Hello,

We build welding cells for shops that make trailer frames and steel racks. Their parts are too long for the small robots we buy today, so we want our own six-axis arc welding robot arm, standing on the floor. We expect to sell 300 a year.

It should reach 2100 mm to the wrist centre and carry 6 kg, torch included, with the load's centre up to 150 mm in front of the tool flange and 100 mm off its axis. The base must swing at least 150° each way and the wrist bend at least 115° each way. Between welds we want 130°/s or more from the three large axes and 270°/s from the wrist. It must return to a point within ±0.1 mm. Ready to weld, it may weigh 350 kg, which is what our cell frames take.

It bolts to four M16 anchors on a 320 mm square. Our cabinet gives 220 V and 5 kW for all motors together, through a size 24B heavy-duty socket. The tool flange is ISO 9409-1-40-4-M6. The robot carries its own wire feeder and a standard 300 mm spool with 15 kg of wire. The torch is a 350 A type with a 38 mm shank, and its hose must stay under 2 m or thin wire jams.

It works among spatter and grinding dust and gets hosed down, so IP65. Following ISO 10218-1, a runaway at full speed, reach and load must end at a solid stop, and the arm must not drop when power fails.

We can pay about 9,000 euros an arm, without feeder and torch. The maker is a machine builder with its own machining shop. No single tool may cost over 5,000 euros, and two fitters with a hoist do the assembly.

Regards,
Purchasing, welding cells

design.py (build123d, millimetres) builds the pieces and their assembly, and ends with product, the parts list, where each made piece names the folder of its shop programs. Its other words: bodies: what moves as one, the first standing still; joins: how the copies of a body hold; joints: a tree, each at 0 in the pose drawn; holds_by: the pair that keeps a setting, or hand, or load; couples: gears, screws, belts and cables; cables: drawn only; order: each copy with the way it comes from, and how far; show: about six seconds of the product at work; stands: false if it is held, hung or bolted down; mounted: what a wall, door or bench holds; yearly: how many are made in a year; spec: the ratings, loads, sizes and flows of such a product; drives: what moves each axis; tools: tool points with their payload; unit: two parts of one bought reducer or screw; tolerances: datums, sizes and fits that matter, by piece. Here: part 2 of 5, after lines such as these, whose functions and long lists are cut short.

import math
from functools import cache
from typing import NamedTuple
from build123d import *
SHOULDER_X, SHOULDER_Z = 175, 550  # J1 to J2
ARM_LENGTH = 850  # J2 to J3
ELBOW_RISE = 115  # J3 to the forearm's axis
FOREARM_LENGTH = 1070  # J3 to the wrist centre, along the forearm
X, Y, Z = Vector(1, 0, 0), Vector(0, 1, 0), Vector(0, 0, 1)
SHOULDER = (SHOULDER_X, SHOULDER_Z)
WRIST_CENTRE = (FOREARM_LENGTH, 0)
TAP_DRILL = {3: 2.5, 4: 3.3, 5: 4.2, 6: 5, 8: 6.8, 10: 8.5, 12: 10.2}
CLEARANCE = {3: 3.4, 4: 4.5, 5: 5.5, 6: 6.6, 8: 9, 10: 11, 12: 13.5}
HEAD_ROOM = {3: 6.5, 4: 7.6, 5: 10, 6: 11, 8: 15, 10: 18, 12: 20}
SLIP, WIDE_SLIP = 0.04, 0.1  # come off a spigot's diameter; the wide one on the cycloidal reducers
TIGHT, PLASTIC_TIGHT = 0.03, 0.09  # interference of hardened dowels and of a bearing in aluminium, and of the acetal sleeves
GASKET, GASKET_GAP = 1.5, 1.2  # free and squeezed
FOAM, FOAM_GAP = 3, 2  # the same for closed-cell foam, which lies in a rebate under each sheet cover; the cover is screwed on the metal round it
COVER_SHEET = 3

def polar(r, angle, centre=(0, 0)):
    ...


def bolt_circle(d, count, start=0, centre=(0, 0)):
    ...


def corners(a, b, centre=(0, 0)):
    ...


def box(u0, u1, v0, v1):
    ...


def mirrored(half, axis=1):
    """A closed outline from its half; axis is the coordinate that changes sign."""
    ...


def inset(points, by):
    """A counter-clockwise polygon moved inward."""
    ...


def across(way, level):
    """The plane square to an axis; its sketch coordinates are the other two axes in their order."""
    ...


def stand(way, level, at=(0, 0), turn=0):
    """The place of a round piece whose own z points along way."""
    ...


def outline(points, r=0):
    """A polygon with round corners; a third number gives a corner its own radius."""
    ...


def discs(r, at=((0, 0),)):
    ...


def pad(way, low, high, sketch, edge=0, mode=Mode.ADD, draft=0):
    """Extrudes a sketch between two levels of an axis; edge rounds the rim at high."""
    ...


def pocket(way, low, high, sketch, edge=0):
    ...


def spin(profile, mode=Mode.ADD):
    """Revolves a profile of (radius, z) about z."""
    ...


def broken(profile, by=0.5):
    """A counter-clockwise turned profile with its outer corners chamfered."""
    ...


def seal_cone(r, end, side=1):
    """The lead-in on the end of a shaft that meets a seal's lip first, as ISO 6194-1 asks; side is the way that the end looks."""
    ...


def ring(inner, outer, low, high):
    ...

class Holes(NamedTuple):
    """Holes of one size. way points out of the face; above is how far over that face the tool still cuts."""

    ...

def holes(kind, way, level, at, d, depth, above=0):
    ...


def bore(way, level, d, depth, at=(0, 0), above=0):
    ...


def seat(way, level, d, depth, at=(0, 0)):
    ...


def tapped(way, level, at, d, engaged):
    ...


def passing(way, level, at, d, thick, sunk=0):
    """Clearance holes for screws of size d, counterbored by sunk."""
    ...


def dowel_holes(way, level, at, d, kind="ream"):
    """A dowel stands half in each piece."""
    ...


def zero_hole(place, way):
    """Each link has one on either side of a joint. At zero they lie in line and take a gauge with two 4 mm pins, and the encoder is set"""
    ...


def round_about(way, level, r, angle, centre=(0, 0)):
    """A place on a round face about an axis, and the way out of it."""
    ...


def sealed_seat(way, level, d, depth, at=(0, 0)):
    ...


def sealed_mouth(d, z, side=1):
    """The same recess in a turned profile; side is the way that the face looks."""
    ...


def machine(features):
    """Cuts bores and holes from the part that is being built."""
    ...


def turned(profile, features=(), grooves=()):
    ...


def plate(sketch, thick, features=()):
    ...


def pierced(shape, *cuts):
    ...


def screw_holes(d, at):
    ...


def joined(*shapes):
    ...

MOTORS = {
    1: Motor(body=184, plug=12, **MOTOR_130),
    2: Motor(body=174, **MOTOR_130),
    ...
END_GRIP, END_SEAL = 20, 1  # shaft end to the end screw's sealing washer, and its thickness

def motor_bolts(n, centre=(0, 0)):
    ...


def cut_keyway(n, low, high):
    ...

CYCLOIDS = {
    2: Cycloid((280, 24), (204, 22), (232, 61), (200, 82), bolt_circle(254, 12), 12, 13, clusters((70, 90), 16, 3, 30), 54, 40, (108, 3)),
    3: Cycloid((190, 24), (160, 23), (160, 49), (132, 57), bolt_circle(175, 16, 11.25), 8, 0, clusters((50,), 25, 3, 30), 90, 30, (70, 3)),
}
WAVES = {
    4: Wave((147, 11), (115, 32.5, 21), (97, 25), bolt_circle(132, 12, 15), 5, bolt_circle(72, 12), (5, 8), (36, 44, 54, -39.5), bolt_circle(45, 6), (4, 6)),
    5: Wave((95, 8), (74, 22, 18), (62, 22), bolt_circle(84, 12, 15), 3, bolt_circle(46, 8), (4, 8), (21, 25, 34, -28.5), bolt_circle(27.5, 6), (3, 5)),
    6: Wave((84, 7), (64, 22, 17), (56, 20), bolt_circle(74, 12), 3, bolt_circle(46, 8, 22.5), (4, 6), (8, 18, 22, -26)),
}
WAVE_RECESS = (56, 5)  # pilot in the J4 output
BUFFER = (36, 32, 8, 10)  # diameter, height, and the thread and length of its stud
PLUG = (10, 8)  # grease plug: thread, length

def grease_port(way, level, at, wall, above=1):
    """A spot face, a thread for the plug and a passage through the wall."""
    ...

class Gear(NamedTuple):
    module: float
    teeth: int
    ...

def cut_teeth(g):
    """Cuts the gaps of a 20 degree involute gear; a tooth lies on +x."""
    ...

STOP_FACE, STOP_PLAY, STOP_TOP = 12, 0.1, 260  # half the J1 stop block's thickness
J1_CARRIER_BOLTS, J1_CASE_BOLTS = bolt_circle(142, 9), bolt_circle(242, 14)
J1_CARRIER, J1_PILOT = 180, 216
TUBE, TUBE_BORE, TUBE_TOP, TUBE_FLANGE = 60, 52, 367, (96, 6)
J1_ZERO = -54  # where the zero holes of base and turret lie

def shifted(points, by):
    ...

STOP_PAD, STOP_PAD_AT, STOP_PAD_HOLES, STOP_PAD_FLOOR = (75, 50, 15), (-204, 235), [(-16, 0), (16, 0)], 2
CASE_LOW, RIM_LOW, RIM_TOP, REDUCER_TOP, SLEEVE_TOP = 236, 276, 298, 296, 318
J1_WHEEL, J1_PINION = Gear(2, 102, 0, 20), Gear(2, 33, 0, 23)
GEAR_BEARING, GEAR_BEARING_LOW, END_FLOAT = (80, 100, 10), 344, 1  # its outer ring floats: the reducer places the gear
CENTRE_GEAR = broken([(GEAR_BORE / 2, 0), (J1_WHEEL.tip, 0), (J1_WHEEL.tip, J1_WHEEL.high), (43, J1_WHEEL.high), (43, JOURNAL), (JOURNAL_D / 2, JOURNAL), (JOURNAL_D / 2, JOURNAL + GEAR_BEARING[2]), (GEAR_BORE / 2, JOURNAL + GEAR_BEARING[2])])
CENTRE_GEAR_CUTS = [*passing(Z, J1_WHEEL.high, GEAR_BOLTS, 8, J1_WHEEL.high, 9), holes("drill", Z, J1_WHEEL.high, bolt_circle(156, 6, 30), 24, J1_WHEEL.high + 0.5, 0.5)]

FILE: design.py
def make_j1_centre_gear():
    with BuildPart() as gear:
        spin(CENTRE_GEAR)
        cut_teeth(J1_WHEEL)
        machine(CENTRE_GEAR_CUTS)
    return gear.part


PINION_ANGLE = 110
PINION_AT = polar(J1_WHEEL.module * (J1_WHEEL.teeth + J1_PINION.teeth) / 2, PINION_ANGLE)
PAD_SEAT, PAD_TOP, PAD, PAD_SPIGOT = 424, 438, (158, 144), (80, 8)
PINION_LOW = SLEEVE_TOP - 1.5
PINION_SHAFT_END, PINION_TOP = PAD_TOP - MOTORS[1].shaft[1] - PINION_LOW, PAD_TOP - 9 - PINION_LOW
MOTOR_SEAL = (40, 62, 7)
PINION_SEAT, PINION_RELIEF = PINION_SHAFT_END + 33, 29  # top of the keyed bore, and the diameter above it
PINION_KEYWAY = (PINION_SHAFT_END + 4, PINION_SEAT)
KEYWAY_RUN_OUT = (PINION_RELIEF, PINION_SHAFT_END, PINION_KEYWAY[0])  # a groove for the slotting tool and its chips: diameter, from, to
PINION = broken([(7, 0), (J1_PINION.tip, 0), (J1_PINION.tip, J1_PINION.high), (MOTOR_SEAL[0] / 2, J1_PINION.high), *seal_cone(MOTOR_SEAL[0] / 2, PINION_TOP), (PINION_RELIEF / 2, PINION_TOP), (PINION_RELIEF / 2, PINION_SEAT), (MOTORS[1].shaft[0] / 2, PINION_SEAT), (MOTORS[1].shaft[0] / 2, PINION_SHAFT_END), (CLEARANCE[6] / 2, PINION_SHAFT_END), (CLEARANCE[6] / 2, PINION_SHAFT_END - END_GRIP), (7, PINION_SHAFT_END - END_GRIP)])


def make_j1_pinion():
    with BuildPart() as pinion:
        spin(PINION)
        spin(ring(0, *KEYWAY_RUN_OUT), Mode.SUBTRACT)
        cut_teeth(J1_PINION)
        cut_keyway(1, *PINION_KEYWAY)
    return pinion.part


PAD_THICK = PAD_TOP - PAD_SEAT
PAD_CUTS = [*sealed_seat(Z, PAD_THICK, MOTORS[1].pilot[0], 6), seat(Z, PAD_THICK - 6, MOTOR_SEAL[1], 12), bore(Z, PAD_THICK - 18, 50, 4.5), *passing(Z, PAD_THICK, motor_bolts(1), 8, PAD_THICK)]


def make_j1_motor_pad():
    with BuildPart() as motor_pad:
        pad(Z, 0, PAD_THICK, outline(corners(*PAD), 8))
        pad(Z, -PAD_SPIGOT[1], 0, discs((PAD_SPIGOT[0] - SLIP) / 2))
        machine(PAD_CUTS)
    return motor_pad.part


# ---------------- turret
RIM, DECK, CHEEK, CHEEK_IN, CHEEK_OUT, MOTOR_FACE = 165, 372, 152, -58, 2, 20
J2_SEAT = MOTOR_FACE - CYCLOIDS[2].motor_gap
DRUM = [(0, RIM_LOW), (RIM, RIM_LOW, 2), (RIM, RIM_TOP, 5), (139, RIM_TOP, 8), (136, DECK, 6), (0, DECK)]
DRUM_ROOM = [(0, RIM_LOW - 1), (104, RIM_LOW - 1), (104, 304), (129, 308, 6), (127, 362, 8), (62, 362, 6), (60, GEAR_BEARING_LOW), (0, GEAR_BEARING_LOW)]
WEB = [(-112, DECK - 6), (100, DECK - 6), (100, 330), (126, 330), polar(CHEEK - 1, -55, SHOULDER), SHOULDER, polar(CHEEK - 1, 148, SHOULDER), (-112, 462, 20)]
CONDUIT_WINDOW, WINDOW_FACE, GLAND_SCREWS = (-36, 414), -60, bolt_circle(66, 4, 45)
COLLAR, COLLAR_BORE, COLLAR_TOP = 66, 56, 386
SPOOL_ROOT, SPOOL_AT, SPOOL_FACE = (-86, 471), (-292, 598), -62
SPOOL_ANGLE = math.degrees(math.atan2(SPOOL_AT[1] - SPOOL_ROOT[1], SPOOL_AT[0] - SPOOL_ROOT[0]))
SPOOL_SCREWS = corners(34, 36)
SPOOL_BOLTS = [polar(math.hypot(*p), math.degrees(math.atan2(p[1], p[0])) + SPOOL_ANGLE, SPOOL_ROOT) for p in SPOOL_SCREWS]
RIM_LUGS = [(0, 196, 24, RIM_LOW), (-76, 178, 17, RIM_LOW), (62, 206, 17, 292), (-118, 208, 17, 292)]  # angle, reach, half width, underside
DOG_SCREWS, DOG_DOWELS, DOG_DOWEL = [(146, 33), (146, -33)], [(147, 0), (179, 0)], 12
STOP_ANGLES, STOP_RADIUS, STOP_Y = (131, -115), 168, -85  # J2 stops, from upright
STRIKER, STRIKER_LAYERS, STRIKER_SCREWS = (50, 50), (6, 50, 4), [(-11, 0), (11, 0)]  # its foot, buffer and plate
STOP_LUG, STOP_LUG_LOW = 70, 364  # the lugs under them: their length at the root, and their level underside
PLUG_LEVEL, J2_PLUGS = 350, [polar(88, a, SHOULDER) for a in (90, -90)]  # inlets; the outlets lie beyond the reducers
TUBE_SEAL = (60, 80, 8)


def stop_place(angle):
    """The lug's face under a J2 stop: x runs outward, z toward the arm's dog."""
    out = Vector(math.sin(math.radians(angle)), 0, math.cos(math.radians(angle)))
    face = Plane(Vector(SHOULDER_X, STOP_Y, SHOULDER_Z) + out * STOP_RADIUS, x_dir=out, z_dir=out.cross(Y) * math.copysign(1, angle))
    return face.offset(-sum(STRIKER_LAYERS))


def turret_shelf():
    """The stiffening lip that sweeps from the cheek's rim down to the deck."""
    with BuildPart() as shelf:
        with BuildSketch() as band:
            with BuildLine():
                for r in (CHEEK - 2, CHEEK - 14):
                    arc = CenterArc(SHOULDER, r, 0, -55)
                    Line(arc @ 1, polar(170, -145, tuple(arc @ 1)))
                Line(polar(CHEEK - 2, 0, SHOULDER), polar(CHEEK - 14, 0, SHOULDER))
                Line(*[polar(170, -145, polar(r, -55, SHOULDER)) for r in (CHEEK - 2, CHEEK - 14)])
            make_face()
        pad(Y, CHEEK_IN + 4, 80, band.sketch)
        pad(X, 100, 340, outline([(CHEEK_IN, 320), (40, 320), (78, 362, 10), (66, 430, 60), (12, 536, 10), (CHEEK_IN, 536)]), mode=Mode.INTERSECT)
    return shelf.part


def stop_lugs():
    with BuildPart() as lugs:
        for angle in STOP_ANGLES:
            face = stop_place(angle)
            extrude(face * outline([(u, v * face.y_dir.Y) for u, v in ((-50, -25), (25, -25), (25, 28), (-22, 74), (-50, 74))], 5), amount=STOP_LUG, dir=-face.z_dir)
        pocket(Y, -120, CHEEK_IN + 1, discs(CHEEK - 7, [SHOULDER]))
        split(bisect_by=Plane.XY.offset(STOP_LUG_LOW))
    return lugs.part


@cache
def turret_body():
    shelf, lugs, high = turret_shelf(), stop_lugs(), MOTOR_FACE - CHEEK_OUT
    motor_boss = turned([(0, -2), (120, -2), (120, 0), (111, 0, 8), (102, high, 3), (0, high)])  # blended into the cheek
    with BuildPart() as body:
        pad(Y, CHEEK_IN + 1, -12, outline(WEB))
        pocket(Y, CHEEK_IN + 12, 0, outline([(-98, DECK), (160, DECK), (235, 425), (20, 578), (-98, 456)], 10))
        pad(Y, CHEEK_IN, CHEEK_OUT, discs(CHEEK, [SHOULDER]), 12)
        add(stand(Y, CHEEK_OUT, SHOULDER) * motor_boss)
        add(shelf)
        spin(DRUM)
        pad(Y, SPOOL_FACE, CHEEK_IN + 24, outline(inset(SPOOL_BOLTS, -12), 8))
        pad(Y, WINDOW_FACE - 2, -42, discs(39, [CONDUIT_WINDOW]))
        pocket(Y, WINDOW_FACE - 2, -40, discs(21, [CONDUIT_WINDOW]))
        pad(Z, DECK - 2, COLLAR_TOP, discs(COLLAR / 2))
        pad(Y, -40, -18, outline([(SHOULDER_X - 24, 690, 0), (SHOULDER_X + 24, 690, 0), (SHOULDER_X + 11, 754), (SHOULDER_X - 11, 754)], 9))  # lifting ear
        pad(Z, 560, 626, discs(19, [(24, -30)]), 3)  # boss for an eye bolt
        for angle, reach, half, low in RIM_LUGS:
            pad(Z, low, low + 24, outline([polar(w, angle + 90, polar(r, angle)) for r, w in ((130, -half), (reach, -half), (reach, half), (130, half))], 5), 3)
        add(lugs)
        pad(Z, RIM_TOP - 2, PAD_SEAT - 18, discs(50, [PINION_AT]))
        pad(Z, PAD_SEAT - 18, PAD_SEAT, outline(corners(*PAD, PINION_AT), 8))
        pad(Y, PINION_AT[1], PINION_AT[1] + 56, discs(16, [(PINION_AT[0], PLUG_LEVEL)]), 3)
        spin(DRUM_ROOM, Mode.SUBTRACT)
        pocket(Z, GEAR_BEARING_LOW, COLLAR_TOP, discs(COLLAR_BORE / 2 - 3))
        pocket(Z, 310, PAD_SEAT - 16, discs(39, [PINION_AT]))
    return body.part


TURRET_CUTS = [
    seat(-Z, RIM_LOW, J1_PILOT, 31),
    seat(-Z, GEAR_BEARING_LOW, GEAR_BEARING[1], GEAR_BEARING[2] + END_FLOAT),
    bore(-Z, GEAR_BEARING_LOW + GEAR_BEARING[2] + END_FLOAT, 93, 1),
    seat(-Z, GEAR_BEARING_LOW + 12, TUBE_SEAL[1], TUBE_SEAL[2]),
    bore(-Z, GEAR_BEARING_LOW + 20, TUBE + 3, TUBE_TOP + 1 - GEAR_BEARING_LOW - 20),
    bore(-Z, TUBE_TOP + 1, COLLAR_BORE, COLLAR_TOP - TUBE_TOP),
    tapped(-Z, RIM_LOW, J1_CASE_BOLTS, 10, 16),
    tapped(-Z, RIM_LOW, DOG_SCREWS, 10, 12),
    dowel_holes(-Z, RIM_LOW, DOG_DOWELS, DOG_DOWEL),
    *sealed_seat(Z, PAD_SEAT, PAD_SPIGOT[0], 18, PINION_AT),
    tapped(Z, PAD_SEAT, motor_bolts(1, PINION_AT), 8, 18),
    bore(-Y, CHEEK_IN, CYCLOIDS[2].flange[0] + 2, J2_SEAT - CHEEK_IN, SHOULDER),
    seat(-Y, J2_SEAT, CYCLOIDS[2].pilot[0], 26, SHOULDER),
    tapped(-Y, J2_SEAT, shifted(CYCLOIDS[2].case_bolts, SHOULDER), 12, 19),
    holes("drill", -Y, J2_SEAT, shifted(CYCLOIDS[2].case_bolts, SHOULDER), TAP_DRILL[12], CHEEK_OUT - J2_SEAT + 0.5),
    tapped(-Y, SPOOL_FACE, SPOOL_BOLTS, 8, 16),
    bore(-Y, WINDOW_FACE - 2, 80, 2, CONDUIT_WINDOW),
    tapped(-Y, WINDOW_FACE, shifted(GLAND_SCREWS, CONDUIT_WINDOW), 5, 9),
    *sealed_seat(Y, MOTOR_FACE, MOTORS[2].pilot[0], 6, SHOULDER),
    seat(Y, MOTOR_FACE - 6, MOTOR_SEAL[1], 10, SHOULDER),
    bore(Y, MOTOR_FACE - 16, 50, 13, SHOULDER),
    tapped(Y, MOTOR_FACE, motor_bolts(2, SHOULDER), 8, 16),
    *grease_port(Y, MOTOR_FACE - 1, J2_PLUGS, 29),
    *grease_port(Y, PINION_AT[1] + 55, [(PINION_AT[0], PLUG_LEVEL)], 19),
]
TURRET_JIG = [
    *[Holes("tap", stop_place(a).z_dir, [stop_place(a).from_local_coords(p) for p in STRIKER_SCREWS], 8, 16.5, 0.5) for a in STOP_ANGLES],
    holes("drill", Y, -18, [(SHOULDER_X, z) for z in (718, 738)], 10, 22.5, 0.5),
    tapped(Z, 626, [(24, -30)], 12, 20),
    zero_hole(*round_about(Z, RIM_LOW + 9, RIM, J1_ZERO)),
    zero_hole(*round_about(Y, CHEEK_IN + 18, CHEEK, 0, SHOULDER)),
]


def make_turret():
    with BuildPart() as turret:
        add(turret_body())
        machine(TURRET_CUTS + TURRET_JIG)
    return turret.part


# The dog, its hardened dowels and its screws hold 80 kN, so the stop block's leg always gives first.
J1_CONTACT = 166.5  # the angle at which the dog's flank lies flat on a pad
DOG_FLANGE, DOG_WINGS, DOG_THICK = 14, 23, 40  # the flange passes over the stop block, the wings in front of it


def dog_flank(x):
    return x, (x * math.sin(math.radians(J1_CONTACT)) - STOP_FACE - STOP_PAD[2]) / -math.cos(math.radians(J1_CONTACT))


DOG_WING = [(136, 43), (158, 43)]
DOG = mirrored([*DOG_WING, (DOG_WING[1][0], 22, 11), (196, 22)])
DOG_TOOTH = mirrored([dog_flank(160), dog_flank(194)])
DOG_ROOT = mirrored([*DOG_WING, (*dog_flank(DOG_WING[1][0]), 8.5), (*DOG_TOOTH[1], 2)])
DOG_CUTS = [*passing(Z, DOG_WINGS, DOG_SCREWS, 10, DOG_WINGS), dowel_holes(-Z, 0, DOG_DOWELS, DOG_DOWEL)._replace(d=DOG_DOWEL - TIGHT)]


def make_j1_stop_dog():
    with BuildPart() as dog:
        pad(Z, 0, DOG_FLANGE, outline(DOG, 4))
        pad(Z, DOG_FLANGE, DOG_WINGS, outline(DOG_ROOT, 4))
        pad(Z, DOG_WINGS, DOG_THICK, outline(DOG_TOOTH, 2))
        machine(DOG_CUTS)
    return dog.part


# A J2 stop is a block of polyurethane between two bonded plates. At half its height it has taken 700 J, at 56 kN: the stretched arm at full speed
# with its rotor, 560 J, and its weight over that stroke, 150 J. The screws hold the foot, and lie below the stroke.
def make_j2_stop_layer(k):
    """Foot, buffer or plate, drawn in its place over the lug."""
    wide = CLEARANCE[8] if k == 0 else HEAD_ROOM[8]
    return Pos(0, 0, sum(STRIKER_LAYERS[:k])) * plate(pierced(outline(corners(*STRIKER), 3), discs(wide / 2, STRIKER_SCREWS)), STRIKER_LAYERS[k])


# ---------------- lower arm
# z along the arm, half its width, inner face, outer face
ARM_ROWS = [(-10, 118, -114, -250), (130, 97, -119, -256), (300, 72, -134, -258), (450, 66, -138, -258), (660, 72, -139, -257.5), (860, 78, -140, -255)]
ARM_WALL = 6.5
HUB, HUB_IN, HUB_OUT = 122, -97, -152
HEAD_R, HEAD_IN, HEAD_OUT = 81, -138, -170
J3_FACE = 5  # the J3 motor's flange
J3_SEAT = J3_FACE - CYCLOIDS[3].motor_gap
J2_OUTPUT, J3_OUTPUT = J2_SEAT - CYCLOIDS[2].output[1], J3_SEAT - CYCLOIDS[3].output[1]
HEAD_AT = (0, ARM_LENGTH)
LOWER_MOUTH = [(HUB_OUT + 6, -20), (-245, 130, 6), (-300, 130), (-300, -20)]  # (y, z)
UPPER_MOUTH = [(HEAD_OUT + 5, 870), (-300, 870), (-300, 710), (-246, 710, 6)]
ARM_DOG = [polar(r, 90 + a) for r, a in ((123, 6), (190, 6), (190, 33), (123, 33))]
J3_STOP_AT, J3_STOP_FACE = (0, 728), -134
J3_STOP_SCREWS, J3_STOP_DOWELS = [(-20, 11), (20, 11)], [(0, -12), (0, 12)]  # y runs away from J3
CLAMP_SEATS = [((8, 106), -158), ((0, 724), -176)]  # place and face of the conduit clamps
CONDUIT, CLAMP_SCREWS, CLAMP_RISE = 42, [(-31, 0), (31, 0)], 26
RIB_AT, RIB_HALF = (-267, 555), 38  # crest of the rib across the outer face: y, z
ARM_OUTLETS = [((0, 0), HUB_OUT + 20, J2_OUTPUT), (HEAD_AT, HEAD_OUT, J3_OUTPUT)]  # grease leaves J2 and J3 on their axes: place, and the two faces of the wall


def arm_section(row, wall):
    z, half, inner, outer = row
    crown = math.tan(math.radians(1.5))  # draft from the parting at x = 0
    side = [(0, outer, 0), (half - 34, outer + crown * (half - 34), 14), (half, outer + 44, 16), (half, inner - 15, 14), (half - 16, inner - crown * (half - 16), 12), (0, inner, 0)]
    points = inset(mirrored(side, 0), wall)
    return Pos(0, 0, z) * outline([(x, y, r and r - wall / 2) for x, y, r in points])


def arm_loft(wall):
    with BuildPart() as tube:
        loft([arm_section(row, wall) for row in ARM_ROWS])
    return tube.part


@cache
def arm_outside():
    tube, (y, z) = arm_loft(0), RIB_AT
    with BuildPart() as outside:
        add(tube)
        for way in (X, -X):
            pad(way, 0, RIB_HALF, outline(box(y, y + 24, z - 12, z + 12), 4), draft=1.5)
    return outside.part


def arm_bosses():
    pad(Y, HUB_OUT, HUB_IN, discs(HUB), 3)
    pad(Y, HEAD_OUT, HEAD_IN, discs(HEAD_R, [HEAD_AT]))
    pad(Y, -128, -62, outline(ARM_DOG, 3))
    pad(Y, -153, J3_STOP_FACE, outline(corners(76, 44, J3_STOP_AT), 10))
    for at, face in CLAMP_SEATS:
        pad(Y, face, face + 30, outline(corners(82, 20, at), 6))


@cache
def arm_body():
    outside, room = arm_outside(), arm_loft(ARM_WALL)
    with BuildPart() as body:
        add(outside)
        for mouth in (LOWER_MOUTH, UPPER_MOUTH):
            pocket(X, -150, 150, outline(mouth))
        add(room, mode=Mode.SUBTRACT)
        arm_bosses()
        pocket(Y, HUB_OUT, HUB_OUT + 20, discs(50), 8)
        for turn in (90, 210, 330):  # between the screws, under the reducer
            pocket(Y, HUB_OUT + 14, HUB_IN, outline([polar(r, turn + a) for r, a in ((69, -24), (96, -26), (96, 0), (96, 26), (69, 24))], 8))
        pocket(Y, -108, -62, outline(inset(ARM_DOG, 15), 8))
    return body.part


def on_j3_stop(points):
    return [(J3_STOP_AT[0] + u, J3_STOP_AT[1] - v) for u, v in points]


J2_ARM_BOLTS = CYCLOIDS[2].output_bolts
J3_ARM_BOLTS = shifted(CYCLOIDS[3].output_bolts, HEAD_AT)
ARM_CUTS = [
    seat(Y, HUB_IN, CYCLOIDS[2].output[0], HUB_IN - J2_OUTPUT),
    seat(Y, HEAD_IN, CYCLOIDS[3].output[0], HEAD_IN - J3_OUTPUT, HEAD_AT),
    tapped(Y, J3_STOP_FACE, on_j3_stop(J3_STOP_SCREWS), 8, 11),
    *passing(-Y, HUB_OUT, J2_ARM_BOLTS, 10, J2_OUTPUT - HUB_OUT, 11),
    *passing(-Y, HEAD_OUT, J3_ARM_BOLTS, 10, J3_OUTPUT - HEAD_OUT, 13),
    *[tapped(-Y, face, shifted(CLAMP_SCREWS, at), 5, 10) for at, face in CLAMP_SEATS],
    *[h for at, outer, inner in ARM_OUTLETS for h in (holes("sink", -Y, outer, [at], 18, 1, 1), tapped(-Y, outer, [at], PLUG[0], inner - outer))],
    dowel_holes(Y, J3_STOP_FACE, on_j3_stop(J3_STOP_DOWELS), 8, "pin"),
    tapped(Y, -62, [polar(179.5, 100)], 8, 12),
    zero_hole(*round_about(Y, HUB_IN - 10, HUB, 0)),
    zero_hole(*round_about(Y, HEAD_IN - 16, HEAD_R, 180, HEAD_AT)),
]


def make_lower_arm():
    with BuildPart() as arm:
        add(arm_body())
        machine(ARM_CUTS)
    return arm.part


# A J3 buffer stops the loaded forearm from full speed within half its height; its block, the dowels and the elbow's lugs bear that blow.
J3_CONTACT, J3_BUFFER_R, J3_STOP_THICK = 22, 118, 38  # at the end of its stroke each buffer's face lies on a plane through J3, at this angle
J3_SQUEEZED = 15  # its height then


def j3_flank(r):
    """A point under the buffer, r from J3."""
    return polar(J3_SQUEEZED, 180 - J3_CONTACT, polar(r, 90 - J3_CONTACT, (0, J3_STOP_AT[1] - ARM_LENGTH)))


J3_STOP = mirrored([j3_flank(J3_BUFFER_R - 18), j3_flank(J3_BUFFER_R + 20), (j3_flank(J3_BUFFER_R + 20)[0], 22)], 0)
J3_BUFFERS = [Plane((s * j3_flank(J3_BUFFER_R)[0], j3_flank(J3_BUFFER_R)[1], J3_STOP_THICK / 2), z_dir=(X * s).rotate(Axis.Z, -s * J3_CONTACT)) for s in (1, -1)]
J3_STOP_SUNK = J3_STOP_THICK - 19
J3_STOP_CUTS = [*passing(Z, J3_STOP_THICK, J3_STOP_SCREWS, 8, J3_STOP_THICK, J3_STOP_SUNK), dowel_holes(-Z, 0, J3_STOP_DOWELS, 8)]
J3_STOP_JIG = [Holes("tap", face.z_dir, [face.origin], BUFFER[2], BUFFER[3] + 2, 0.5) for face in J3_BUFFERS]


def make_j3_stop_block():
    return plate(outline(J3_STOP, 2), J3_STOP_THICK, J3_STOP_CUTS + J3_STOP_JIG)


def make_conduit_clamp():
    with BuildPart() as clamp:
        pad(Z, 0, 6, pierced(outline(corners(76, 18), 4), screw_holes(5, CLAMP_SCREWS)))
        pad(Y, -9, 9, discs(CONDUIT / 2 + 4.5, [(0, CLAMP_RISE)]))
        pocket(Y, -9, 9, discs(CONDUIT / 2, [(0, CLAMP_RISE)]))
    return clamp.part


# ---------------- elbow
ELBOW_SIDE, ELBOW_TOP, ELBOW_BACK, ELBOW_FRONT, BARREL, ELBOW_WALL = 75, 255, -48, 190, 103, 9
NOSE, NOSE_FACE, COVER_FACE, BOSS_TOP, ELBOW_BEVEL = 80, 238, 81, 271, 19
J4_AT = (0, ELBOW_RISE)
J4_WHEEL, J4_PINION = Gear(1.5, 70, 0, 14), Gear(1.5, 30, 10, 26)
J4_MOTOR_AT = (0, ELBOW_RISE + J4_WHEEL.module * (J4_WHEEL.teeth + J4_PINION.teeth) / 2)
J4_MOTOR_FACE, GEAR_WALL = 136, (143, 152)
BELL_BOSS, BELL_SEAT, BELL_HOLE = 135, (42, 138), 36  # the cable sleeve sits behind the wall's seal: back of its boss; diameter and floor of its seat
ELBOW_SECTION = mirrored([(ELBOW_SIDE, 60, 0), (ELBOW_SIDE, ELBOW_TOP - 26, 10), (ELBOW_SIDE - 26, ELBOW_TOP, 10)], 0)
ELBOW_CHIN = [(0, 0, 0), (*polar(BARREL - 0.5, -55), 0), (ELBOW_FRONT, 8, 12), (ELBOW_FRONT, 70, 0), (0, 70, 0)]
BACK_COVER = mirrored([(60, 112), (ELBOW_SIDE - 1, 126), (ELBOW_SIDE - 1, ELBOW_TOP - 27), (ELBOW_SIDE - 27, ELBOW_TOP - 1)], 0)
BACK_SCREWS = [(y * s, z) for s in (1, -1) for y, z in ((66.5, 130), (66.5, 224), (45, 246))] + [(0, 119.5)]
BACK_WINDOW, BACK_REBATE = mirrored([(44, 132), (54, 142), (54, 220), (36, 238)], 0), 7
FEEDER_BOSSES = corners(76, 92, (88, 0))
GLAND_AT, GLAND_FACE = (8, 188), -83
SIDE_PAD = [(78, 146), (111, 146)]  # two threads on a pad, on either side
FRONT_PLUG, SIDE_PLUG, PLUG_BOSS = (0, 214), (160, 59), 80  # grease inlet and outlet of the J4 gear case
FLUTES = (-4, 66, 122, 180, 240, 300)
COVER_SCREWS = [polar(94, a) for a in FLUTES]
COVER_NOSE = [(148, 40), (166, 70), (160, 102), (130, 114), (82, 104)]
ELBOW_DOGS = [(13, 41), (-261, -233)]  # angles of the lugs that meet the J3 stop
ELBOW_DOG_TAPER = -80  # from here they run out into the barrel, clear of the back cover
J3_PLUG = (68, 0)  # grease inlet, under the motor's cover
J3_SEAL = (30, 47, 7)


def cover_flange():
    return joined(discs(BARREL - 1), outline([(0, 0), polar(BARREL - 2, 5), *inset([(0, 0), *COVER_NOSE], -2)[1:], polar(BARREL - 2, 62)], 0))


def bevel_front(wall):
    start = ELBOW_FRONT - ELBOW_BEVEL - wall * math.sqrt(2)
    for side in (1, -1):
        pocket(Z, -BARREL, ELBOW_TOP, outline([(start - 5, side * (ELBOW_SIDE + 5)), (start + 40, side * (ELBOW_SIDE - 40)), (start + 40, side * (ELBOW_SIDE + 5))]))


def elbow_rooms():
    """Motor room, gear case and the grease room behind the J3 reducer"""
    section, chin = inset(ELBOW_SECTION, ELBOW_WALL), [(0, 0, 0), (*polar(BARREL - ELBOW_WALL - 1, -55), 0), (ELBOW_FRONT - ELBOW_WALL, 13, 6), (ELBOW_FRONT - ELBOW_WALL, 80, 0), (0, 80, 0)]
    inner = ELBOW_SIDE - ELBOW_WALL
    with BuildPart() as rooms:
        pad(X, ELBOW_BACK + 16, ELBOW_FRONT - ELBOW_WALL, outline(section))
        pad(Y, -inner, inner, joined(outline(chin), discs(BARREL - ELBOW_WALL - 6)))
        bevel_front(ELBOW_WALL)
        pocket(Y, -ELBOW_SIDE, J3_FACE + 2, discs(92))
        pocket(Y, -ELBOW_SIDE, -58, discs(BARREL))
        pocket(X, *GEAR_WALL, outline(box(-80, 80, -80, ELBOW_TOP)))
        pocket(X, J4_MOTOR_FACE, GEAR_WALL[0], outline(corners(64, 64, J4_MOTOR_AT), 10))
        pocket(X, BELL_BOSS, GEAR_WALL[0], discs(30, [J4_AT]))
        pocket(Y, inner - 6, ELBOW_SIDE, discs(9, COVER_SCREWS + SIDE_PAD))
        pocket(Y, -ELBOW_SIDE, 6 - inner, discs(9, SIDE_PAD))
        pocket(Z, ELBOW_TOP - 16, ELBOW_TOP, discs(11, FEEDER_BOSSES))
        pad(X, ELBOW_BACK - 10, ELBOW_BACK + 20, outline(BACK_WINDOW, 8))
        pad(Y, J3_FACE + 2, COVER_FACE + 10, discs(80))
        pad(Y, -66, -50, discs(77))
        pad(Y, -57, -12, discs(84), 6)
        pad(Y, GLAND_FACE - 10, -inner + 2, discs(20, [GLAND_AT]))
    return rooms.part


@cache
def elbow_body():
    rooms = elbow_rooms()
    with BuildPart() as body:
        pad(X, ELBOW_BACK + 4, ELBOW_FRONT, outline(ELBOW_SECTION), 6)
        pad(-Y, 0, ELBOW_SIDE, outline(ELBOW_CHIN), 6)
        pad(Y, 0, ELBOW_SIDE, outline(ELBOW_CHIN))
        pad(Y, -ELBOW_SIDE, ELBOW_SIDE, discs(BARREL))
        bevel_front(0)
        pad(Y, J3_SEAT - 2, -ELBOW_SIDE, discs(BARREL))
        pad(X, ELBOW_BACK, ELBOW_BACK + 4, outline(BACK_COVER, 8))
        pad(X, ELBOW_FRONT - 14, NOSE_FACE - 5, discs(NOSE, [J4_AT]))
        pad(X, NOSE_FACE - 5, NOSE_FACE, discs(NOSE - 3, [J4_AT]))  # the groove at the seam with the seal ring
        pad(X, ELBOW_FRONT, ELBOW_FRONT + 5, discs(40, [(0, 206)]), 3)
        side_pad = outline(inset(box(SIDE_PAD[0][0], SIDE_PAD[1][0], SIDE_PAD[0][1] - 0.5, SIDE_PAD[0][1] + 0.5), -12.5), 12)
        pad(Y, ELBOW_SIDE, COVER_FACE, joined(cover_flange(), side_pad))
        pad(-Y, 0, COVER_FACE, side_pad, 2)
        pad(-Y, 0, PLUG_BOSS, discs(14, [SIDE_PLUG]), 3)
        pad(Y, GLAND_FACE - 2, -ELBOW_SIDE + 8, discs(42, [GLAND_AT]))
        pad(Z, ELBOW_TOP - 24, BOSS_TOP, discs(13, FEEDER_BOSSES))
        for _, y in FEEDER_BOSSES[::2]:  # ribs between the bosses
            pad(Z, ELBOW_TOP - 6, BOSS_TOP - 4, outline(box(FEEDER_BOSSES[1][0], FEEDER_BOSSES[0][0], y - 5, y + 5)), 2)
        for start, end in ELBOW_DOGS:
            dog, root = (outline([polar(r, a) for r, a in ((94, start), (tip, start), (tip, end), (94, end))], 3) for tip in (J3_BUFFER_R + BUFFER[0] / 2, BARREL + 2))
            pad(Y, -128, ELBOW_DOG_TAPER, dog)
            loft([across(Y, ELBOW_DOG_TAPER) * dog, across(Y, -35) * root])
        add(rooms, mode=Mode.SUBTRACT)
    return body.part

ELBOW_CUTS = [
    bore(-Y, J3_SEAT - 2, CYCLOIDS[3].flange[0] + 4, 2, above=42),
    seat(-Y, J3_SEAT, CYCLOIDS[3].pilot[0], 25),
    tapped(-Y, J3_SEAT, CYCLOIDS[3].case_bolts, 8, 16),
    bore(-Y, GLAND_FACE - 2, 86, 2, GLAND_AT),
    tapped(-Y, GLAND_FACE, shifted(GLAND_SCREWS, GLAND_AT), 5, 9),
    bore(Y, J3_FACE + 2, 116, 2),
    seat(Y, J3_FACE, MOTORS[3].pilot[0], 4),
    seat(Y, J3_FACE - 4, J3_SEAL[1], 9),
    bore(Y, J3_FACE - 13, 38, 5),
    tapped(Y, J3_FACE, motor_bolts(3), 6, 10),
    *grease_port(Y, J3_FACE, [J3_PLUG], 18),
    tapped(Y, COVER_FACE, COVER_SCREWS, 5, 10),
    tapped(Y, COVER_FACE, SIDE_PAD, 6, 9),
    *sealed_seat(X, NOSE_FACE, WAVES[4].body[0], NOSE_FACE - ELBOW_FRONT + 16, J4_AT),
    seat(X, GEAR_WALL[1], J3_SEAL[1], J3_SEAL[2], J4_AT),
    seat(X, GEAR_WALL[1] - J3_SEAL[2], BELL_SEAT[0], GEAR_WALL[1] - J3_SEAL[2] - BELL_SEAT[1], J4_AT),
    bore(X, BELL_SEAT[1], BELL_HOLE, BELL_SEAT[1] - BELL_BOSS + 1, J4_AT),
    tapped(X, NOSE_FACE, shifted(WAVES[4].case_bolts, J4_AT), 5, 12),
    *grease_port(X, ELBOW_FRONT + 4, [FRONT_PLUG], 16),
    *grease_port(-Y, 1 - PLUG_BOSS, [SIDE_PLUG], 23),
    tapped(-Y, -COVER_FACE, SIDE_PAD, 6, 9),
    *sealed_seat(-X, J4_MOTOR_FACE, MOTORS[4].pilot[0], GEAR_WALL[1] - J4_MOTOR_FACE + 1, J4_MOTOR_AT),
    tapped(-X, J4_MOTOR_FACE, motor_bolts(4, J4_MOTOR_AT), 5, 9),
    tapped(-X, ELBOW_BACK, BACK_SCREWS, 5, 9),
    tapped(Z, BOSS_TOP, FEEDER_BOSSES, 8, 14),
]
ELBOW_JIG = [zero_hole(*round_about(Y, -ELBOW_SIDE, BARREL, 180))]


def back_rebate(less=0):
    return outline(inset(BACK_WINDOW, less - BACK_REBATE), 8 + BACK_REBATE - less)


def make_elbow_housing():
    with BuildPart() as housing:
        add(elbow_body())
        pocket(X, ELBOW_BACK, ELBOW_BACK + FOAM_GAP, back_rebate())
        machine(ELBOW_CUTS + ELBOW_JIG)
    return housing.part


def back_cover_flat():
    return pierced(outline(BACK_COVER, 8), screw_holes(5, BACK_SCREWS))


def back_gasket_flat():
    return pierced(back_rebate(0.5), outline(BACK_WINDOW, 8))


def make_elbow_back_cover():
    return plate(back_cover_flat(), COVER_SHEET)


def make_back_cover_gasket():
    return plate(back_gasket_flat(), FOAM)


HOOD_FLANGE, HOOD_SEAT, HOOD_SHOULDER, HOOD_HEIGHT, HOOD_WALL = 6, 5, 136, 168, 4.5


def hood_outline():
    """The faceted section of the J3 motor cover, with a flute at each screw."""
    flute = lambda a: [polar(r, a + turn) for r, turn in ((99, -13), (85, -5), (85, 5), (99, 13))]
    points = [*flute(FLUTES[0]), *COVER_NOSE, *flute(FLUTES[1])[1:]]
    for before, angle in zip(FLUTES[1:], [*FLUTES[2:], FLUTES[0] + 360]):
        points += [polar(100, (before + angle) / 2), *flute(angle)]
    return points[:-4]


def hood_loft(wall):
    root = hood_outline()
    shoulder = inset(root, 4)
    crown = [(25 + 0.8 * (u - 25), 12 + 0.8 * (v - 12)) for u, v in shoulder]
    rows = [(root, -wall), (shoulder, HOOD_SHOULDER - wall / 3), (crown, HOOD_HEIGHT - wall)]
    with BuildPart() as hood:
        loft([Pos(0, 0, -z) * outline(inset(points, wall), 5) for points, z in rows], ruled=True)
    return hood.part


@cache
def hood_body():
    """The cover hangs down from its flange on z = 0."""
    outside, room = hood_loft(0), hood_loft(HOOD_WALL)
    with BuildPart() as body:
        add(outside)
        pad(Z, -HOOD_FLANGE, 0, cover_flange())
        add(room, mode=Mode.SUBTRACT)
    return body.part


HOOD_CUTS = [*passing(Z, 0, COVER_SCREWS, 5, HOOD_FLANGE), holes("sink", -Z, -HOOD_FLANGE, COVER_SCREWS, 12, HOOD_FLANGE - HOOD_SEAT, 1)]


def make_j3_motor_cover():
    with BuildPart() as cover:
        add(hood_body())
        machine(HOOD_CUTS)
    return cover.part


def hood_gasket_flat():
    return pierced(cover_flange(), discs(80), screw_holes(5, COVER_SCREWS))


def make_motor_cover_gasket():
    return plate(hood_gasket_flat(), GASKET)


GLAND_BUSH, GLAND_NUT = (38, 10), 36  # bore and length of the bush that the conduit ends on; height over the nut


def make_conduit_gland():
    r, deep = GLAND_BUSH[0] / 2, GLAND_BUSH[1]
    with BuildPart() as gland:
        spin([(r, 0), (39, 0), (39, 6, 1), (24, 6), (24, 24), (CONDUIT / 2 + 0.5, 24), (CONDUIT / 2 + 0.5, deep), (r, deep)])
        pocket(Z, 0, 6, screw_holes(5, GLAND_SCREWS))
    return gland.part


def make_gland_gasket():
    return plate(pierced(discs(39), discs(21), screw_holes(5, GLAND_SCREWS)), GASKET)


def make_gland_nut():
    return turned([(24, 9), (26, 9), (27.5, 11), (27.5, GLAND_NUT, 2), (CONDUIT / 2 + 0.5, GLAND_NUT), (CONDUIT / 2 + 0.5, 24), (24, 24)])


J4_PINION_LOW, J4_WHEEL_LOW = GEAR_WALL[1] - 6, GEAR_WALL[1] + 5
J4_INPUT = NOSE_FACE + WAVES[4].shaft[3] - J4_WHEEL_LOW
J4_PINION_BLANK = broken([(7, 0), (14, 0), (14, J4_PINION.low), (J4_PINION.tip, J4_PINION.low), (J4_PINION.tip, J4_PINION.high), (7, J4_PINION.high)])
J4_PINION_CUTS = [holes("tap", Y, 14, [(0, 5)], 4, 9, 0.5)]
J4_WHEEL_BLANK = broken([(28, 0), (J4_WHEEL.tip, 0), (J4_WHEEL.tip, J4_WHEEL.high), (32, J4_WHEEL.high), (32, J4_INPUT + 4), (27, J4_INPUT + 4), (27, J4_INPUT), (18, J4_INPUT), (18, J4_INPUT - 10), (28, J4_INPUT - 10)])
J4_WHEEL_CUTS = passing(Z, J4_INPUT, WAVES[4].input_bolts, 4, 10)


def make_j4_pinion():
    with BuildPart() as pinion:
        spin(J4_PINION_BLANK)
        cut_teeth(J4_PINION)
        cut_keyway(4, 0, J4_PINION.high)
        machine(J4_PINION_CUTS)
    return pinion.part


def make_j4_gear_wheel():
    with BuildPart() as wheel:
        spin(J4_WHEEL_BLANK)
        cut_teeth(J4_WHEEL)
        machine(J4_WHEEL_CUTS)
    return wheel.part


J4_SEAL, RING_TOP = (90, 110, 12), 40
SEAL_RING = broken([(74, 0.5), (NOSE, 0.5), (NOSE, RING_TOP), (J4_SEAL[1] / 2, RING_TOP), (J4_SEAL[1] / 2, RING_TOP - J4_SEAL[2]), (51, RING_TOP - J4_SEAL[2]), (51, 23), (WAVES[4].body[0] / 2, 23), *sealed_mouth(WAVES[4].body[0], WAVES[4].flange[1], -1), (74, WAVES[4].flange[1])], 1)
SEAL_RING_CUTS = passing(Z, RING_TOP, WAVES[4].case_bolts, 5, RING_TOP - WAVES[4].flange[1], 7)
SEAL_RING_JIG = [zero_hole(*round_about(Z, RING_TOP - 7, NOSE, 180))]
J4_OUTPUT = NOSE_FACE + WAVES[4].output[1]
FLANGE_R, HUB_FLANGE, HUB_FLOOR, TUBE_SPIGOT = 74, (20, 35), 22, 84
TUBE_BOLTS, TUBE_DOWEL = bolt_circle(122, 12, 5), polar(61, 20)
GUIDE, GUIDE_BORE, GUIDE_FLANGE, GUIDE_SCREWS = 30, 25, (56, 6), bolt_circle(44, 3)
HUB_PILOT = (WAVE_RECESS[0] - SLIP) / 2
J4_HUB = broken([(GUIDE / 2, 0.5 - WAVE_RECESS[1]), (HUB_PILOT, 0.5 - WAVE_RECESS[1]), (HUB_PILOT, 0), (J4_SEAL[0] / 2, 0), (J4_SEAL[0] / 2, HUB_FLANGE[0]), (FLANGE_R, HUB_FLANGE[0]), (FLANGE_R, HUB_FLANGE[1]), *sealed_mouth(TUBE_SPIGOT, HUB_FLANGE[1]), (TUBE_SPIGOT / 2, HUB_FLOOR), *sealed_mouth(GUIDE, HUB_FLOOR)], 0.8)
J4_HUB_CUTS = [*passing(Z, HUB_FLOOR, WAVES[4].output_bolts, 5, HUB_FLOOR), tapped(Z, HUB_FLOOR, GUIDE_SCREWS, 4, 6), tapped(Z, HUB_FLANGE[1], TUBE_BOLTS, 6, 15), dowel_holes(Z, HUB_FLANGE[1], [TUBE_DOWEL], 6)]
J4_HUB_JIG = [zero_hole(*round_about(Z, sum(HUB_FLANGE) / 2, FLANGE_R, 180))]
GUIDE_LENGTH = J4_OUTPUT + HUB_FLOOR - GEAR_WALL[0]
J4_GUIDE = broken([(GUIDE_BORE / 2, 0.4 - GUIDE_LENGTH), (GUIDE_BORE / 2 + 0.4, -GUIDE_LENGTH), *seal_cone((GUIDE - 0.1) / 2, -GUIDE_LENGTH, -1), ((GUIDE - 0.1) / 2, 0), (GUIDE_FLANGE[0] / 2, 0), (GUIDE_FLANGE[0] / 2, GUIDE_FLANGE[1]), (GUIDE_BORE / 2, GUIDE_FLANGE[1])], 0.6)
J4_GUIDE_CUTS = passing(Z, GUIDE_FLANGE[1], GUIDE_SCREWS, 4, GUIDE_FLANGE[1])


def make_j4_seal_ring():
    return turned(SEAL_RING, SEAL_RING_CUTS + SEAL_RING_JIG)


def make_j4_hub():
    return turned(J4_HUB, J4_HUB_CUTS + J4_HUB_JIG)


def make_j4_cable_tube():
    return turned(J4_GUIDE, J4_GUIDE_CUTS)


# An acetal sleeve stands still in the turning tube, so the leads come in over a bell mouth that doesn't rub them. z = 0 is the floor of its seat.
J4_LINING_BORE, J4_LINING_LENGTH, BELL = 20, 157, (10, 7)  # the bell's length and radius


def lining_j4():
    hole, stem, bell, flange = J4_LINING_BORE / 2, GUIDE_BORE / 2 - 0.3, BELL_HOLE / 2 - 0.2, (BELL_SEAT[0] + PLASTIC_TIGHT) / 2
    return [(hole, -BELL[0], BELL[1]), (bell, -BELL[0]), (bell, 0), (flange - 0.3, 0), (flange, 0.5), (flange, 4), (stem, 4), (stem, J4_LINING_LENGTH), (hole, J4_LINING_LENGTH, 1.8)]


def make_j4_cable_sleeve():
    return turned(lining_j4())


# ---------------- forearm
FOREARM_D, FOREARM_WALL, FLANGE_THICK, SOCKET_DEPTH = 96, 3, 12, 6
FLANGE_BORE, SPIGOT_LENGTH, SPIGOT_PLAY = 70, 6, 0.15  # the spigots are milled after welding
TUBE_START, FORK_START = J4_OUTPUT + HUB_FLANGE[1], 822
NECK, NECK_SPIGOT, FORK_BOLTS, FORK_DOWEL = 110, 80, corners(84, 84), (27, 44)
FOREARM_TUBE_LENGTH = FORK_START - TUBE_START - 2 * (FLANGE_THICK - SOCKET_DEPTH)


def tube_flange(spigot, r):
    socket, floor = FOREARM_D / 2 + 0.1, FLANGE_THICK - SOCKET_DEPTH
    return broken([(FLANGE_BORE / 2, -SPIGOT_LENGTH), ((spigot - SPIGOT_PLAY) / 2, -SPIGOT_LENGTH), ((spigot - SPIGOT_PLAY) / 2, 0), (r, 0), (r, FLANGE_THICK), (socket, FLANGE_THICK), (socket, floor), (FLANGE_BORE / 2, floor)], 0.8)


REAR_FLANGE, FRONT_FLANGE = tube_flange(TUBE_SPIGOT, FLANGE_R), tube_flange(NECK_SPIGOT, FLANGE_R)
REAR_FLANGE_CUTS = [*passing(Z, FLANGE_THICK, TUBE_BOLTS, 6, FLANGE_THICK), dowel_holes(-Z, 0, [TUBE_DOWEL], 6)]
FRONT_FLANGE_CUTS = [*passing(Z, FLANGE_THICK, FORK_BOLTS, 8, FLANGE_THICK), dowel_holes(-Z, 0, [(FORK_DOWEL[0], -FORK_DOWEL[1])], 6)]


def neck_outline():
    return outline(corners(NECK, NECK), 14)


def make_forearm_tube():
    return turned(ring(FOREARM_D - 2 * FOREARM_WALL, FOREARM_D, 0, FOREARM_TUBE_LENGTH))


def make_forearm_rear_flange():
    return turned(REAR_FLANGE, REAR_FLANGE_CUTS)


def make_forearm_front_flange():
    with BuildPart() as flange:
        spin(FRONT_FLANGE)
        pad(Z, -SPIGOT_LENGTH, FLANGE_THICK, neck_outline(), mode=Mode.INTERSECT)
        machine(FRONT_FLANGE_CUTS)
    return flange.part


# ---------------- wrist fork and J5 drive
FORK_SIDE, FORK_GAP, FORK_HALF, FORK_RING, FORK_SHOULDER = 88, 47, 52, 62, 856
FORK_BELLY = [(946, 44, 0), (884, 63, 120), (846, 63, 16), (FORK_START + 8, 44, 0)]  # the swelling above and below the motor room
BELT_PITCH, PULLEY_TEETH, BELT_TEETH, BELT_WIDTH = 3, 48, 140, 9
BELT_SPAN = (BELT_TEETH - PULLEY_TEETH) * BELT_PITCH / 2
J5_MOTOR_AT, J5_MOTOR_FACE, J5_SEAT = (FOREARM_LENGTH - BELT_SPAN, 0), -76, -65
PLATE, PLATE_THICK = (94, 68), 6
PLATE_SCREWS = mirrored([(40, 14), (-40, 22)])  # the front pair stands between the belt's runs
PLATE_RECESS = corners(101, 72, J5_MOTOR_AT)
FORK_COVER_SCREWS = [(54, 0), (-101, 43), (-204, 43), (-204, -43), (-101, -43)]
TRUNNION_FACE, TRUNNION_PILOT, TRUNNION_SCREWS = 59, 69, bolt_circle(82, 4, 45)
CABLE_FLOOR = TRUNNION_FACE + 2
J6_PLUG_AT, J6_PLUG, J6_PLUG_EAR, J6_PLUG_SCREWS = (986, -10), (24, 20, 14), 5, [(0, -16), (0, 16)]  # the socket for the J6 motor's leads


def keyhole(r, half, back, corner):
    """A disc on the wrist's axis with a bar that runs back from it."""
    with BuildSketch() as sketch:
        Circle(r)
        add(outline([(0, half, 0), (back, half), (back, -half), (0, -half, 0)], corner))
        fillet([v for v in sketch.vertices() if abs(math.hypot(v.X, v.Y) - r) < 1e-4 and abs(abs(v.Y) - half) < 1e-4], 14)
    return sketch.face()


@cache
def fork_body():
    at_wrist = Pos(FOREARM_LENGTH, 0)
    with BuildPart() as body:
        pad(Y, -FORK_SIDE, FORK_SIDE, at_wrist * keyhole(FORK_RING, FORK_HALF, FORK_START + 8 - FOREARM_LENGTH, 2))
        pad(Z, -70, 70, outline(mirrored([(FORK_START + 10, 50), (FORK_SHOULDER, FORK_SIDE), (1200, FORK_SIDE)])), mode=Mode.INTERSECT)
        pad(X, FORK_START, FORK_START + 34, neck_outline(), 2)
        for way in (Y, -Y):
            pad(way, 0, 42, outline(mirrored(FORK_BELLY)), 7)
        pocket(Y, -FORK_GAP, FORK_GAP, outline(mirrored([(980, 26, 16), (940, 70), (1200, 70)])))
        pocket(Y, -64, 80, outline(mirrored([(864, 38), (954, 38), (971, 20)]), 8))  # motor room
        pocket(Z, -38, 38, outline(mirrored([(843, 44), (863, 78), (876, 78)]), 6))
        pocket(Y, -32, 32, outline(mirrored([(914, 38), (880, 48), (856, 48), (850, 30)]), 6))
        pocket(X, FORK_START, 870, discs(35))
        pocket(Y, CABLE_FLOOR, FORK_SIDE, at_wrist * keyhole(48, 34, -196, 8))  # cable way
        pocket(Y, -FORK_SIDE, -60, outline(corners(68, 64, J5_MOTOR_AT), 6))
        pocket(Y, -FORK_SIDE, -60, outline(box(886, 910, -14, 14), 4))  # lets the motor's sockets pass
        pocket(Y, -FORK_SIDE, -57, outline(box(990, 1014, -34, 34), 8))
    return body.part


FORK_CUTS = [
    bore(-Y, -FORK_SIDE, WAVES[5].flange[0] + 1, FORK_SIDE + J5_SEAT + WAVES[5].flange[1], WRIST_CENTRE),
    *sealed_seat(-Y, J5_SEAT + WAVES[5].flange[1], WAVES[5].body[0], 11, WRIST_CENTRE),
    tapped(-Y, J5_SEAT + WAVES[5].flange[1], shifted(WAVES[5].case_bolts, WRIST_CENTRE), 3, 6),
    tapped(-Y, J5_MOTOR_FACE, shifted(PLATE_SCREWS, J5_MOTOR_AT), 4, 6),
    tapped(-Y, -FORK_SIDE, shifted(FORK_COVER_SCREWS, WRIST_CENTRE), 4, 8),
    bore(Y, CABLE_FLOOR, 94, 2, WRIST_CENTRE),
    *sealed_seat(Y, TRUNNION_FACE, TRUNNION_PILOT, 13, WRIST_CENTRE),
    tapped(Y, TRUNNION_FACE, shifted(TRUNNION_SCREWS, WRIST_CENTRE), 4, 6),
    tapped(Y, CABLE_FLOOR, shifted(J6_PLUG_SCREWS, J6_PLUG_AT), 4, 7),
    tapped(Y, FORK_SIDE, shifted(FORK_COVER_SCREWS, WRIST_CENTRE), 4, 8),
    *sealed_seat(-X, FORK_START, NECK_SPIGOT, SPIGOT_LENGTH + 2),
    tapped(-X, FORK_START, FORK_BOLTS, 8, 13),
    dowel_holes(-X, FORK_START, [FORK_DOWEL], 6),
]
FORK_JIG = [zero_hole(*round_about(Y, FORK_GAP + 7, FORK_RING, 90, WRIST_CENTRE))]


def plate_recess(less=0):
    return outline(inset(PLATE_RECESS, less), 8.5)


def make_wrist_fork():
    with BuildPart() as fork:
        add(fork_body())
        pocket(Y, -FORK_SIDE, J5_MOTOR_FACE, plate_recess())
        machine(FORK_CUTS + FORK_JIG)
    return fork.part


PLUG_OUT = 18  # how far the plug stands out of its socket


def make_j6_socket():
    length, width, high = J6_PLUG
    with BuildPart() as socket:
        pad(Z, 0, J6_PLUG_EAR, pierced(outline(corners(10, 41), 4), screw_holes(4, J6_PLUG_SCREWS)))
        pad(Z, 0, high, outline(corners(length, width), 1.5), 1)
        pocket(X, 0, length / 2, j6_plug_nose())
    return socket.part


def j6_plug_nose():
    """One cut corner keys it."""
    half, high = J6_PLUG[1] / 2 - 2, J6_PLUG[2] - 2
    return outline([(half, 2), (half, high - 3), (half - 3, high), (-half, high), (-half, 2)], 0.5)


def make_j6_plug():
    length, width, high = J6_PLUG
    with BuildPart() as plug:
        pad(X, 0, length / 2, j6_plug_nose())
        pad(X, length / 2, length / 2 + PLUG_OUT, outline(box(-width / 2, width / 2, 0.5, high), 2), 1)
        pad(Z, high, high + 2, outline(box(length / 2 - 7, length / 2 + 9, -3, 3), 1), 0.5)  # latch
    return plug.part


LID_FLANGE, LID_HEIGHT, LID_WALL, LID_SUNK = 7, 24.5, 3.5, 4.2


def lid_outline(less=0):
    return keyhole(FORK_RING - 1 - less, FORK_HALF - 2 - less, FORK_SHOULDER + 2 + less - FOREARM_LENGTH, 6)


def lid_boss(less):
    return keyhole(47 - less, 36.5 - less, less - 174, 14 - less / 2)


@cache
def fork_cover_body():
    with BuildPart() as body:
        loft([lid_outline(), Pos(0, 0, LID_FLANGE) * lid_outline(0.3)])
        loft([Pos(0, 0, z) * lid_boss(less) for z, less in ((LID_FLANGE, 0), (LID_HEIGHT - 3.5, 3.5), (LID_HEIGHT, 7))], ruled=True)
        spin([(0, LID_HEIGHT), (39.5, LID_HEIGHT), (37, LID_HEIGHT + 1.5), (0, LID_HEIGHT + 1.5)])  # the round boss stands a little over the bar
        loft([Pos(0, 0, z) * lid_boss(less) for z, less in ((0, 3), (LID_HEIGHT - LID_WALL, 8))], mode=Mode.SUBTRACT)
    return body.part


FORK_COVER_CUTS = passing(Z, LID_FLANGE, FORK_COVER_SCREWS, 4, LID_FLANGE, LID_SUNK)


def make_fork_cover():
    with BuildPart() as cover:
        add(fork_cover_body())
        machine(FORK_COVER_CUTS)
    return cover.part


def fork_gasket_flat():
    return pierced(lid_outline(), keyhole(48, 36, -190, 10), screw_holes(4, FORK_COVER_SCREWS))


def make_fork_gasket():
    return plate(fork_gasket_flat(), GASKET)


def motor_plate_flat():
    with BuildSketch() as sketch:
        add(outline(corners(*PLATE), 6))
        Circle(MOTORS[5].pilot[0] / 2 + 0.2, mode=Mode.SUBTRACT)
        with Locations(*PLATE_SCREWS):
            SlotOverall(CLEARANCE[4] + 3, CLEARANCE[4], mode=Mode.SUBTRACT)  # for the belt's tension
    return sketch.sketch


MOTOR_PLATE_CUTS = [tapped(Z, PLATE_THICK, motor_bolts(5), 5, PLATE_THICK)]


def make_j5_motor_plate():
    return plate(motor_plate_flat(), PLATE_THICK, MOTOR_PLATE_CUTS)


PULLEY_PITCH_R = PULLEY_TEETH * BELT_PITCH / (2 * math.pi)
PULLEY_R = PULLEY_PITCH_R - 0.38  # mates with an HTD 3M belt
PULLEY_GROOVE = (1.25, 1, 9, 0.3)  # depth, root radius, flank angle, tip radius
BELT_TOOTH = (1.17, 0.87)  # height, radius
J5_INPUT, BELT_Y, PULLEY_WEB, PULLEY_LOW, PULLEY_FACE = J5_SEAT + WAVES[5].shaft[3], -100, 5, 1.7, 11.5
J5_PULLEY = broken([(17, -4), (20, -4), (20, PULLEY_LOW), (PULLEY_R, PULLEY_LOW), (PULLEY_R, PULLEY_FACE), (17.5, PULLEY_FACE), (17.5, PULLEY_WEB), (10.5, PULLEY_WEB), (10.5, 0), (17, 0)], 0.3)
J5_PULLEY_CUTS = passing(Z, PULLEY_WEB, WAVES[5].input_bolts, 3, PULLEY_WEB)


def groove_corners():
    """Where the flanks of the groove on +x meet the rim and each other, with the radii there."""
    depth, root, flank, tip = PULLEY_GROOVE
    apex = PULLEY_R - depth + root - root / math.sin(math.radians(flank))
    half = math.asin((PULLEY_R - apex) * math.tan(math.radians(flank)) / PULLEY_R)
    return [(PULLEY_R, -math.degrees(half), tip), (apex, 0, root), (PULLEY_R, math.degrees(half), tip)]


@cache
def pulley_grooves():
    teeth = outline([(*polar(r, a + 360 * k / PULLEY_TEETH), corner) for k in range(PULLEY_TEETH) for r, a, corner in groove_corners()])
    return pierced(discs(PULLEY_R + 1), teeth)


def make_j5_reducer_pulley():
    with BuildPart() as pulley:
        spin(J5_PULLEY)
        pocket(Z, PULLEY_LOW, PULLEY_FACE, pulley_grooves())
        machine(J5_PULLEY_CUTS)
    return pulley.part


MOTOR_PULLEY_THREADS = [holes("tap", Y, 15, [(0, -10)], 4, 8.5)]


def make_motor_pulley():
    """Flanged; the belt's middle lies on z = 0."""
    with BuildPart() as pulley:
        spin([(7, -13.8), (15, -13.8), (15, -6.3), (25.5, -6.3), (25.5, -5.1), (PULLEY_R, -5.1), (PULLEY_R, 5.1), (25.5, 5.1), (25.5, 6.3), (7, 6.3)])
        pocket(Z, -5.1, 5.1, pulley_grooves())
        cut_keyway(5, -14, 7)
        machine(MOTOR_PULLEY_THREADS)
    return pulley.part


def make_belt():
    """From the motor's pulley at the origin to the reducer's on +x."""
    r = PULLEY_R - BELT_TOOTH[0] + BELT_TOOTH[1]
    teeth = [polar(r, 90 + 360 * k / PULLEY_TEETH) for k in range(PULLEY_TEETH // 2)] + [(s, -r) for s in range(0, round(BELT_SPAN), BELT_PITCH)]
    with BuildPart() as belt:
        with BuildSketch() as side:
            with Locations((BELT_SPAN / 2, 0)):
                SlotCenterToCenter(BELT_SPAN, 2 * PULLEY_PITCH_R + 1.6)
                SlotCenterToCenter(BELT_SPAN, 2 * PULLEY_R, mode=Mode.SUBTRACT)
            with Locations(*teeth, *[(BELT_SPAN - u, -v) for u, v in teeth]):
                Circle(BELT_TOOTH[1])
        extrude(amount=BELT_WIDTH / 2, both=True)
    return belt.part


def make_set_screw():
    """ISO 4026 M4x6"""
    return turned([(0, -6), (1.3, -6), (2, -5.3), (2, 0), (1, 0), (1, -2), (0, -2)])


WRIST_SEAL, WRIST_BEARING = (50, 68, 8), (50, 65, 7)
TRUNNION_D = WRIST_BEARING[0] - SLIP / 2  # the bearing floats on it
TRUNNION = broken([(19, -30), (TRUNNION_D / 2, -30), (TRUNNION_D / 2, -12), ((TRUNNION_PILOT - SLIP) / 2, -12), ((TRUNNION_PILOT - SLIP) / 2, 0), (46, 0), (46, 6), (19, 6)], 0.8)
TRUNNION_CUTS = passing(Z, 6, TRUNNION_SCREWS, 4, 6)


def make_j5_trunnion():
    return turned(TRUNNION, TRUNNION_CUTS)


# ---------------- wrist body and J6 drive; x runs along the tool's axis
WRIST_SIDE, WRIST_BACK, WRIST_NOSE, WRIST_WALL = 45, -66, 90, -35
TAIL, TAIL_WINDOW, TAIL_SCREWS = (88, 76), (62, 58), corners(74, 60)
CUP_D, CUP_SCREWS, CUP_FLOOR = 70, bolt_circle(80, 4, 45), (-26, -15)
J6_SEAT, NOSE_BLEND = 100, 76
J6_SHAFT_END = WRIST_NOSE + CUP_FLOOR[0] + MOTORS[6].shaft[1] - J6_SEAT
J5_OUTPUT = J5_SEAT + WAVES[5].output[1]


@cache
def wrist_body():
    with BuildPart() as body:
        pad(Y, -WRIST_SIDE, WRIST_SIDE, discs(FORK_RING))
        nose = discs(WRIST_SIDE - 0.5)
        with BuildSketch(across(X, 20)):
            Ellipse(WRIST_SIDE - 0.5, 57)
        with BuildSketch(across(X, NOSE_BLEND)):
            add(nose)
        loft(ruled=True)
        pad(X, NOSE_BLEND, WRIST_NOSE, nose)
        pad(X, 40, WRIST_NOSE, discs(9, bolt_circle(84, 4, 45)))  # a rib to each screw of the nose
        pad(X, WRIST_BACK, 0, outline(corners(*TAIL), 9))
        pocket(Y, WRIST_WALL + 2, 27, discs(52), 6)
        pocket(X, WRIST_BACK, -20, outline(corners(*TAIL_WINDOW), 10))
        pocket(X, 20, 62, pierced(discs(30), outline(box(28, 31, -15, 15))))  # its flat leaves 2 mm under the bearing
    return body.part


WRIST_CUTS = [
    seat(-Y, -WRIST_SIDE, WAVES[5].output[0], WRIST_SIDE + J5_OUTPUT),
    *passing(-Y, J5_OUTPUT, WAVES[5].output_bolts, 4, WRIST_WALL - J5_OUTPUT),
    seat(Y, WRIST_SIDE, WRIST_SEAL[1], WRIST_SEAL[2]),
    seat(Y, WRIST_SIDE - WRIST_SEAL[2], WRIST_BEARING[1] - TIGHT, WRIST_BEARING[2]),
    bore(Y, WRIST_SIDE - WRIST_SEAL[2] - WRIST_BEARING[2], 60, 30 - WRIST_WALL),
    *sealed_seat(X, WRIST_NOSE, CUP_D, 32),
    tapped(X, WRIST_NOSE, CUP_SCREWS, 4, 10.5),
    tapped(-X, WRIST_BACK, TAIL_SCREWS, 4, 7),
]
WRIST_JIG = [zero_hole(*round_about(Y, WRIST_SIDE - 9, FORK_RING, 90))]


def make_wrist_body():
    with BuildPart() as wrist:
        add(wrist_body())
        machine(WRIST_CUTS + WRIST_JIG)
    return wrist.part
